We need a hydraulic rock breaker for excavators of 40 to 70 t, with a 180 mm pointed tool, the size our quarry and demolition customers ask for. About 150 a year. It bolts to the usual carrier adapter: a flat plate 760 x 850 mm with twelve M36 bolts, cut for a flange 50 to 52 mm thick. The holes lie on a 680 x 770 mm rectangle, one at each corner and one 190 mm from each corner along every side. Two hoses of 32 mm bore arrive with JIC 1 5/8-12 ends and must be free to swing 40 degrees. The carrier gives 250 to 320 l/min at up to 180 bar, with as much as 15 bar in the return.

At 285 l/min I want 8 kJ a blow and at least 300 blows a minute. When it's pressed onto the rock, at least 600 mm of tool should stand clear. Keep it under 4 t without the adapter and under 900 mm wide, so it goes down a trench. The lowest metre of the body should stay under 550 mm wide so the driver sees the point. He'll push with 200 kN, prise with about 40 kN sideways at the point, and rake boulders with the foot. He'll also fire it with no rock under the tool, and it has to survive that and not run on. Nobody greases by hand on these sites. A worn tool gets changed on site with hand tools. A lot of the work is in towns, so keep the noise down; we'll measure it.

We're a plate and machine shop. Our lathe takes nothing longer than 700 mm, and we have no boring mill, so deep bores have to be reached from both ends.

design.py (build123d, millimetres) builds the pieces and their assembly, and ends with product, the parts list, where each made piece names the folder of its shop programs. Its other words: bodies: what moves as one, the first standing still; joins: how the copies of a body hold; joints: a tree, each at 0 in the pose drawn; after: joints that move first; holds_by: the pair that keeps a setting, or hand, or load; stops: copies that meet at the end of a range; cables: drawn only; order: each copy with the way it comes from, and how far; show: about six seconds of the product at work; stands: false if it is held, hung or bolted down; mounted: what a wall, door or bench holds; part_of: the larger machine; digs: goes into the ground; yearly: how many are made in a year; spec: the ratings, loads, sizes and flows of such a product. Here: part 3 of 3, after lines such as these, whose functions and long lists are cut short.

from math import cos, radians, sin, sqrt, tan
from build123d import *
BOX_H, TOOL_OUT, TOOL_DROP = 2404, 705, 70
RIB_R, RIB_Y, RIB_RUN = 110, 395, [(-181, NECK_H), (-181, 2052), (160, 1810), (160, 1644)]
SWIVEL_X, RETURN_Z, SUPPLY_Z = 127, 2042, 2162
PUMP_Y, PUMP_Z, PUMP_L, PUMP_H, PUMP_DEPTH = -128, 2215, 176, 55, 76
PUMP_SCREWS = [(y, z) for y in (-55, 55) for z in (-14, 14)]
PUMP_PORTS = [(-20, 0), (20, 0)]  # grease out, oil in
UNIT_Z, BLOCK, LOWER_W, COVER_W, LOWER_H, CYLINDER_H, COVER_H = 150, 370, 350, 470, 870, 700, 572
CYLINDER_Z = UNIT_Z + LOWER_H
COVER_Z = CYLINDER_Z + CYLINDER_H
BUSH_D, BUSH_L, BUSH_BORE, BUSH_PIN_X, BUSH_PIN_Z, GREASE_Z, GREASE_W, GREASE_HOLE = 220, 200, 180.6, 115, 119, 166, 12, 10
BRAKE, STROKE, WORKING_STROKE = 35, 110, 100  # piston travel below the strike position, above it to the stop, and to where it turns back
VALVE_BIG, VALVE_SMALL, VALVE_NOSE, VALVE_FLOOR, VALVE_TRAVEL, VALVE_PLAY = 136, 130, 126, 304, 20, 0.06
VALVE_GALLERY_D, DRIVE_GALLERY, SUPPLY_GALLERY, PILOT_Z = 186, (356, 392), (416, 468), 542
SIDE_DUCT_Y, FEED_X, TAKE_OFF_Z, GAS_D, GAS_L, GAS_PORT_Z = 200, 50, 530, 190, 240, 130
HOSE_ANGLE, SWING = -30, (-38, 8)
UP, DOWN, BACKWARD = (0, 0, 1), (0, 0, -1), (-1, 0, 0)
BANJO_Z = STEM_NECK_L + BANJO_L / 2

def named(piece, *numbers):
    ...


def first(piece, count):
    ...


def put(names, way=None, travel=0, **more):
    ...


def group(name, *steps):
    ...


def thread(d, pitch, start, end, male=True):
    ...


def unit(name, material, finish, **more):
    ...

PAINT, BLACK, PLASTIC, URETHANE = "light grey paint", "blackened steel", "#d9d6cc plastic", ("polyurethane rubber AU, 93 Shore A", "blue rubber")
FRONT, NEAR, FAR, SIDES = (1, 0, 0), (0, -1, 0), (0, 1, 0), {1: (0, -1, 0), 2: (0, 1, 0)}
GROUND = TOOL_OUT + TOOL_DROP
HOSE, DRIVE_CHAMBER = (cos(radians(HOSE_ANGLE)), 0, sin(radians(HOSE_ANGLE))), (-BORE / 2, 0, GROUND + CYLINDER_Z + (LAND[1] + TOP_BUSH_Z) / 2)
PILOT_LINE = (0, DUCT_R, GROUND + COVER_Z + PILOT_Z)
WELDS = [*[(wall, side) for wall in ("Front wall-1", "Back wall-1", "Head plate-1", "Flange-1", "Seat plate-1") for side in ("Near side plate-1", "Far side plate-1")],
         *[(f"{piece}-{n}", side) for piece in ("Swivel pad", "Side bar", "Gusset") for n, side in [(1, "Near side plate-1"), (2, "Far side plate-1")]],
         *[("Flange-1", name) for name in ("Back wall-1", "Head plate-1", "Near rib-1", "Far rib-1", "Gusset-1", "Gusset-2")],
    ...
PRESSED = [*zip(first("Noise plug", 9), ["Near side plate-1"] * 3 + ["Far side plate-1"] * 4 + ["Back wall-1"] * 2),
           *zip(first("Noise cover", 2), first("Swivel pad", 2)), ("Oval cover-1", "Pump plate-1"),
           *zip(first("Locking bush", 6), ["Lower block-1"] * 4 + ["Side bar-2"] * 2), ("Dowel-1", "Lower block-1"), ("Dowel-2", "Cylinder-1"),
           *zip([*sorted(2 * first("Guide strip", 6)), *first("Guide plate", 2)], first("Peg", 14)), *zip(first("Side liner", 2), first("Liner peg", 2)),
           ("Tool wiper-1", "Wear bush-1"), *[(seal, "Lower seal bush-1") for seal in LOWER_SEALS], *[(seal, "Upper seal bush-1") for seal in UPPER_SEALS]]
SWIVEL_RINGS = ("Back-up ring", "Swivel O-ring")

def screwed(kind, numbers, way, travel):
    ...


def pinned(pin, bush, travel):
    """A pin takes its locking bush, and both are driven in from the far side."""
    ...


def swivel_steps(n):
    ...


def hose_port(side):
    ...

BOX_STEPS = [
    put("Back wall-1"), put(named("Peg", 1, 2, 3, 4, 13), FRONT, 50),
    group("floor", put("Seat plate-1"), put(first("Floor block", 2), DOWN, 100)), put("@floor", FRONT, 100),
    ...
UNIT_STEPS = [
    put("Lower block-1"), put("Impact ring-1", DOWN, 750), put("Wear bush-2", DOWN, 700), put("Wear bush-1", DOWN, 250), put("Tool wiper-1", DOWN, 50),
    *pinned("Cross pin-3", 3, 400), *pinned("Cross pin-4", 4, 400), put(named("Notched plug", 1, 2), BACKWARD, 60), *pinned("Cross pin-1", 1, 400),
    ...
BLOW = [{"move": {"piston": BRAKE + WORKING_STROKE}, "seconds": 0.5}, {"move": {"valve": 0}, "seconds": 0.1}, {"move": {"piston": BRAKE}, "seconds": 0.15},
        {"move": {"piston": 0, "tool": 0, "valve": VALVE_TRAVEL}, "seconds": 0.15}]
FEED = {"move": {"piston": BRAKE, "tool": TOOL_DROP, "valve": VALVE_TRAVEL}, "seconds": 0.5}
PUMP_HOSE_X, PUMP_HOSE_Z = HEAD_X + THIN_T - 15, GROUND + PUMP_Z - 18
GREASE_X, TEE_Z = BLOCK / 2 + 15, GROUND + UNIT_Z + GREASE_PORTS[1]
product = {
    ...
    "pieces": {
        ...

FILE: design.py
        # The seals are of the fast-running grade that is sold for breakers; the buffer seal is drawn like the u-cups
        "Buffer seal": unit("hydraulic breaker buffer seal 180 x 195 x 10 with back-up ring, 400 bar", *URETHANE),
        "Lower rod seal": unit("hydraulic breaker rod seal 180 x 195 x 10, u-cup, 400 bar", *URETHANE),
        "Upper rod seal": unit("hydraulic breaker rod seal 166 x 181 x 10, u-cup, turned to size, 400 bar", *URETHANE),
        "Piston wiper": unit("rod wiper 180 x 192 x 10", *URETHANE), "Tool wiper": unit("rod wiper 180 x 192 x 10", *URETHANE),

        "Main plug": unit("screw plug M36x1.5 with captive face seal, hexagon socket 19, 400 bar", "steel", "zinc steel", threads=thread(36, 1.5, 0, -16)),
        "Large plug": unit("screw plug M30x1.5 with captive face seal, hexagon socket 17, 400 bar", "steel", "zinc steel", threads=thread(30, 1.5, 0, -16)),
        "Small plug": unit("screw plug M16x1.5 with captive face seal, hexagon socket 8, 400 bar", "steel", "zinc steel", threads=thread(16, 1.5, 0, -12)),
        # Valves and fittings seal on captive rings, which are left undrawn
        "Gas valve": unit("nitrogen filling valve M16x1.5, 350 bar", "steel", "zinc steel", threads=thread(16, 1.5, 0, -12)),
        "Elbow": unit("hydraulic elbow fitting M16x1.5, hose DN6, 400 bar", "steel", "zinc steel", threads=thread(16, 1.5, 0, -12)),
        "Grease tee": unit("hydraulic tee fitting M16x1.5, two hoses DN6, 400 bar", "steel", "zinc steel", threads=thread(16, 1.5, 0, -12)),
        "Check valve": unit("air inlet check valve M30x1.5 with sintered filter", "steel", "zinc steel", threads=thread(30, 1.5, 0, -16)),
        "Relief valve": unit("pilot-operated relief valve cartridge M30x1.5, 320 l/min, set to 200 bar", "steel", "zinc steel", threads=thread(30, 1.5, 0, -16)),
        "Hose adapter": unit("hydraulic adapter M33x2 with captive face seal to JIC 1 5/8-12, 210 bar", "steel", "zinc steel",
                             threads=thread(33, 2, 0, -18) + thread(41.3, 25.4 / 12, 11, 30)),
        "Port cap": unit("cap nut JIC 1 5/8-12", "steel", "zinc steel", threads=thread(41.3, 25.4 / 12, 0, 19, False)),
        "Swivel disc": unit("support washer DIN 988 60 x 75 x 3", "spring steel", BLACK),
        "Circlip": unit("shaft circlip DIN 471 60 x 2, groove 57 x 2.15", "spring steel", BLACK, flexible=True),
        "Grease pump": unit("oil-driven grease pump with 500 g cartridge, 250 bar", "aluminium", "light grey paint", grams=4500,
                            threads=[{"male": False, "d": d, "pitch": pitch, "from": [x, y, 0], "to": [x, y, depth]}
                                     for d, pitch, depth, places in [(12, 1.75, 20, PUMP_SCREWS), (16, 1.5, 15, PUMP_PORTS)] for x, y in places])},
    "bodies": {"box": [], "tool": ["Tool-1"], "piston": ["Piston-1"], "spool": ["Spool-1"],
               **{f"swivel {n}": [f"Swivel body-{n}", f"Hose adapter-{n}", f"Port cap-{n}", *[f"{ring}-{2 * n - k}" for ring in SWIVEL_RINGS for k in (0, 1)]] for n in SIDES}},
    "joins": [*[[a, b, "weld"] for a, b in WELDS], *[[a, b, "press"] for a, b in PRESSED], ["Diaphragm-1", "Button-1", "overmould"]],
    "joints": [{"name": "tool", "type": "slide", "on": "box", "moves": "tool", "at": [0, 0, GROUND + UNIT_Z], "axis": UP, "range": [0, TOOL_DROP], "after": {"piston": BRAKE}, "holds_by": "load"},
               {"name": "piston", "type": "slide", "on": "box", "moves": "piston", "at": [0, 0, GROUND + CYLINDER_Z], "axis": UP, "range": [0, BRAKE + STROKE], "holds_by": "load"},
               {"name": "valve", "type": "slide", "on": "box", "moves": "spool", "at": [0, 0, GROUND + COVER_Z + SUPPLY_GALLERY[1]], "axis": UP, "range": [0, VALVE_TRAVEL], "holds_by": "load"},
               *[{"name": f"swivel {n}", "type": "hinge", "on": "box", "moves": f"swivel {n}", "at": [SWIVEL_X, SIDES[n][1] * (COVER_W / 2 + BANJO_Z), GROUND + z], "axis": NEAR,
                  "range": SWING, "holds_by": [f"Swivel O-ring-{2 * n}", f"Swivel stem-{n}"]} for n, z in [(1, RETURN_Z), (2, SUPPLY_Z)]]],
    "stops": [{"joint": joint, "at": at, "between": pair} for joint, at, pair in [
        ("tool", 0, ["Tool-1", "Retainer bar-1"]), ("tool", TOOL_DROP, ["Tool-1", "Impact ring-1"]),
        ("piston", 0, ["Piston-1", "Lower seal bush-1"]), ("piston", BRAKE + STROKE, ["Piston-1", "Upper seal bush-1"]),
        ("valve", 0, ["Spool-1", "Cylinder cover-1"]), ("valve", VALVE_TRAVEL, ["Spool-1", "Valve lid-1"]),
        *[(f"swivel {n}", at, [f"Port cap-{n}", f"Swivel cover-{n}"]) for n in SIDES for at in SWING]]],
    # These are three DN6 pressure hoses, drawn without their swaged ends
    "cables": [{"d": 13, "finish": "black rubber", "through": [["box", at, way] for at, way in run]} for run in [
        [((PUMP_HOSE_X, PUMP_Y + PUMP_PORTS[1][0], PUMP_HOSE_Z), DOWN), ((375, -85, GROUND + 2150), (-1, 0.6, 0)), ((250, -10, GROUND + 2190), (-1, 0.4, 0.1)),
         ((BLOCK / 2 + 15, 0, GROUND + COVER_Z + TAKE_OFF_Z - 18), UP)],  # oil to the pump
        [((PUMP_HOSE_X, PUMP_Y + PUMP_PORTS[0][0], PUMP_HOSE_Z), DOWN), ((370, -140, GROUND + 1950), DOWN), ((270, -60, GROUND + 1800), (-1, 0.3, -0.5)),
         ((202, -40, GROUND + 1690), DOWN), ((202, -40, GROUND + 930), DOWN), ((GREASE_X, 0, TEE_Z + 18), DOWN)],  # grease to the upper bush
        [((GREASE_X, 0, TEE_Z - 18), DOWN), ((GREASE_X, 0, GROUND + UNIT_Z + GREASE_Z + 18), DOWN)]]],  # and on to the lower one
    # Between these steps the welded box is painted, and the nitrogen is filled before the pump plate goes on
    "order": [*BOX_STEPS, group("percussion unit", *UNIT_STEPS), put("@percussion unit", UP, BOX_H), *swivel_steps(1), *swivel_steps(2),
              group("pump", put("Pump plate-1"), put(["Grease pump-1", "Oval cover-1"], FRONT, 30), *screwed("Plate", range(5, 9), BACKWARD, 40),
                    put(named("Elbow", 3, 4), BACKWARD, 40)),
              put("@pump", FRONT, 150), *screwed("Plate", range(1, 5), FRONT, 40),
              group("dust rings", put("Guide ring-1"), put("Floating ring-1", UP, 40), put("Counter ring-1", UP, 30)), put("@dust rings", DOWN, 100),
              *pinned("Dust pin-1", 5, 500), *pinned("Dust pin-2", 6, 500), put("Tool-1", DOWN, 800), put(first("Retainer bar", 2), FRONT, 450),
              put(named("Notched plug", 3, 4), FRONT, 150), *pinned("Cross pin-2", 2, 450), put("Service plate-1", FRONT, 60), put(first("Service screw", 3), FRONT, 70),
              put(first("Noise plug", 3), NEAR, 40), put(named("Noise plug", 4, 5, 6, 7), FAR, 40), put(named("Noise plug", 8, 9), BACKWARD, 40),
              put("Elastic pad-1", UP, 150), put(first("Strap washer", 2), UP, 30), put("Strap-1", UP, 30),
              *[put(f"Strap screw-{n}", path=[[0, 0, -102], [x, 0, 0]]) for n, x in [(1, -100), (2, 100)]],
              put(first("Strap nut", 2), UP, 50)],
    "show": [FEED, *BLOW] * 4,
    # Steady loads: working pressure and the carrier's feed. The blow is a stress wave, and a blank one peaks near 1150 bar in the dashpot
    "spec": {"size": [None, 2 * RIB_Y, None], "loads": [{"in": name, "bar": 180} for name in ("Cylinder-1", "Cylinder cover-1", "Accumulator base-1", "Swivel body-2")]
             + [{"on": "Tool-1", "newtons": 200000, "way": UP}],
             "flows": [{"of": "oil", "bar": 180, "in": start, "out": end, "open": {"piston": BRAKE, joint: opens}, "shut": {"piston": BRAKE, joint: shuts}, "bore": clear}
                       for start, end, joint, opens, shuts, clear in [
                 (hose_port(1), DRIVE_CHAMBER, "valve", 0, VALVE_TRAVEL, 20), (DRIVE_CHAMBER, hose_port(-1), "valve", VALVE_TRAVEL, 0, 20),
                 (hose_port(1), PILOT_LINE, "piston", BRAKE + STROKE, BRAKE + STROKE / 2, 10), (PILOT_LINE, hose_port(-1), "piston", BRAKE, BRAKE + STROKE / 2, 10),
                 (hose_port(1), hose_port(-1), "piston", 0, BRAKE, 20)]]}}
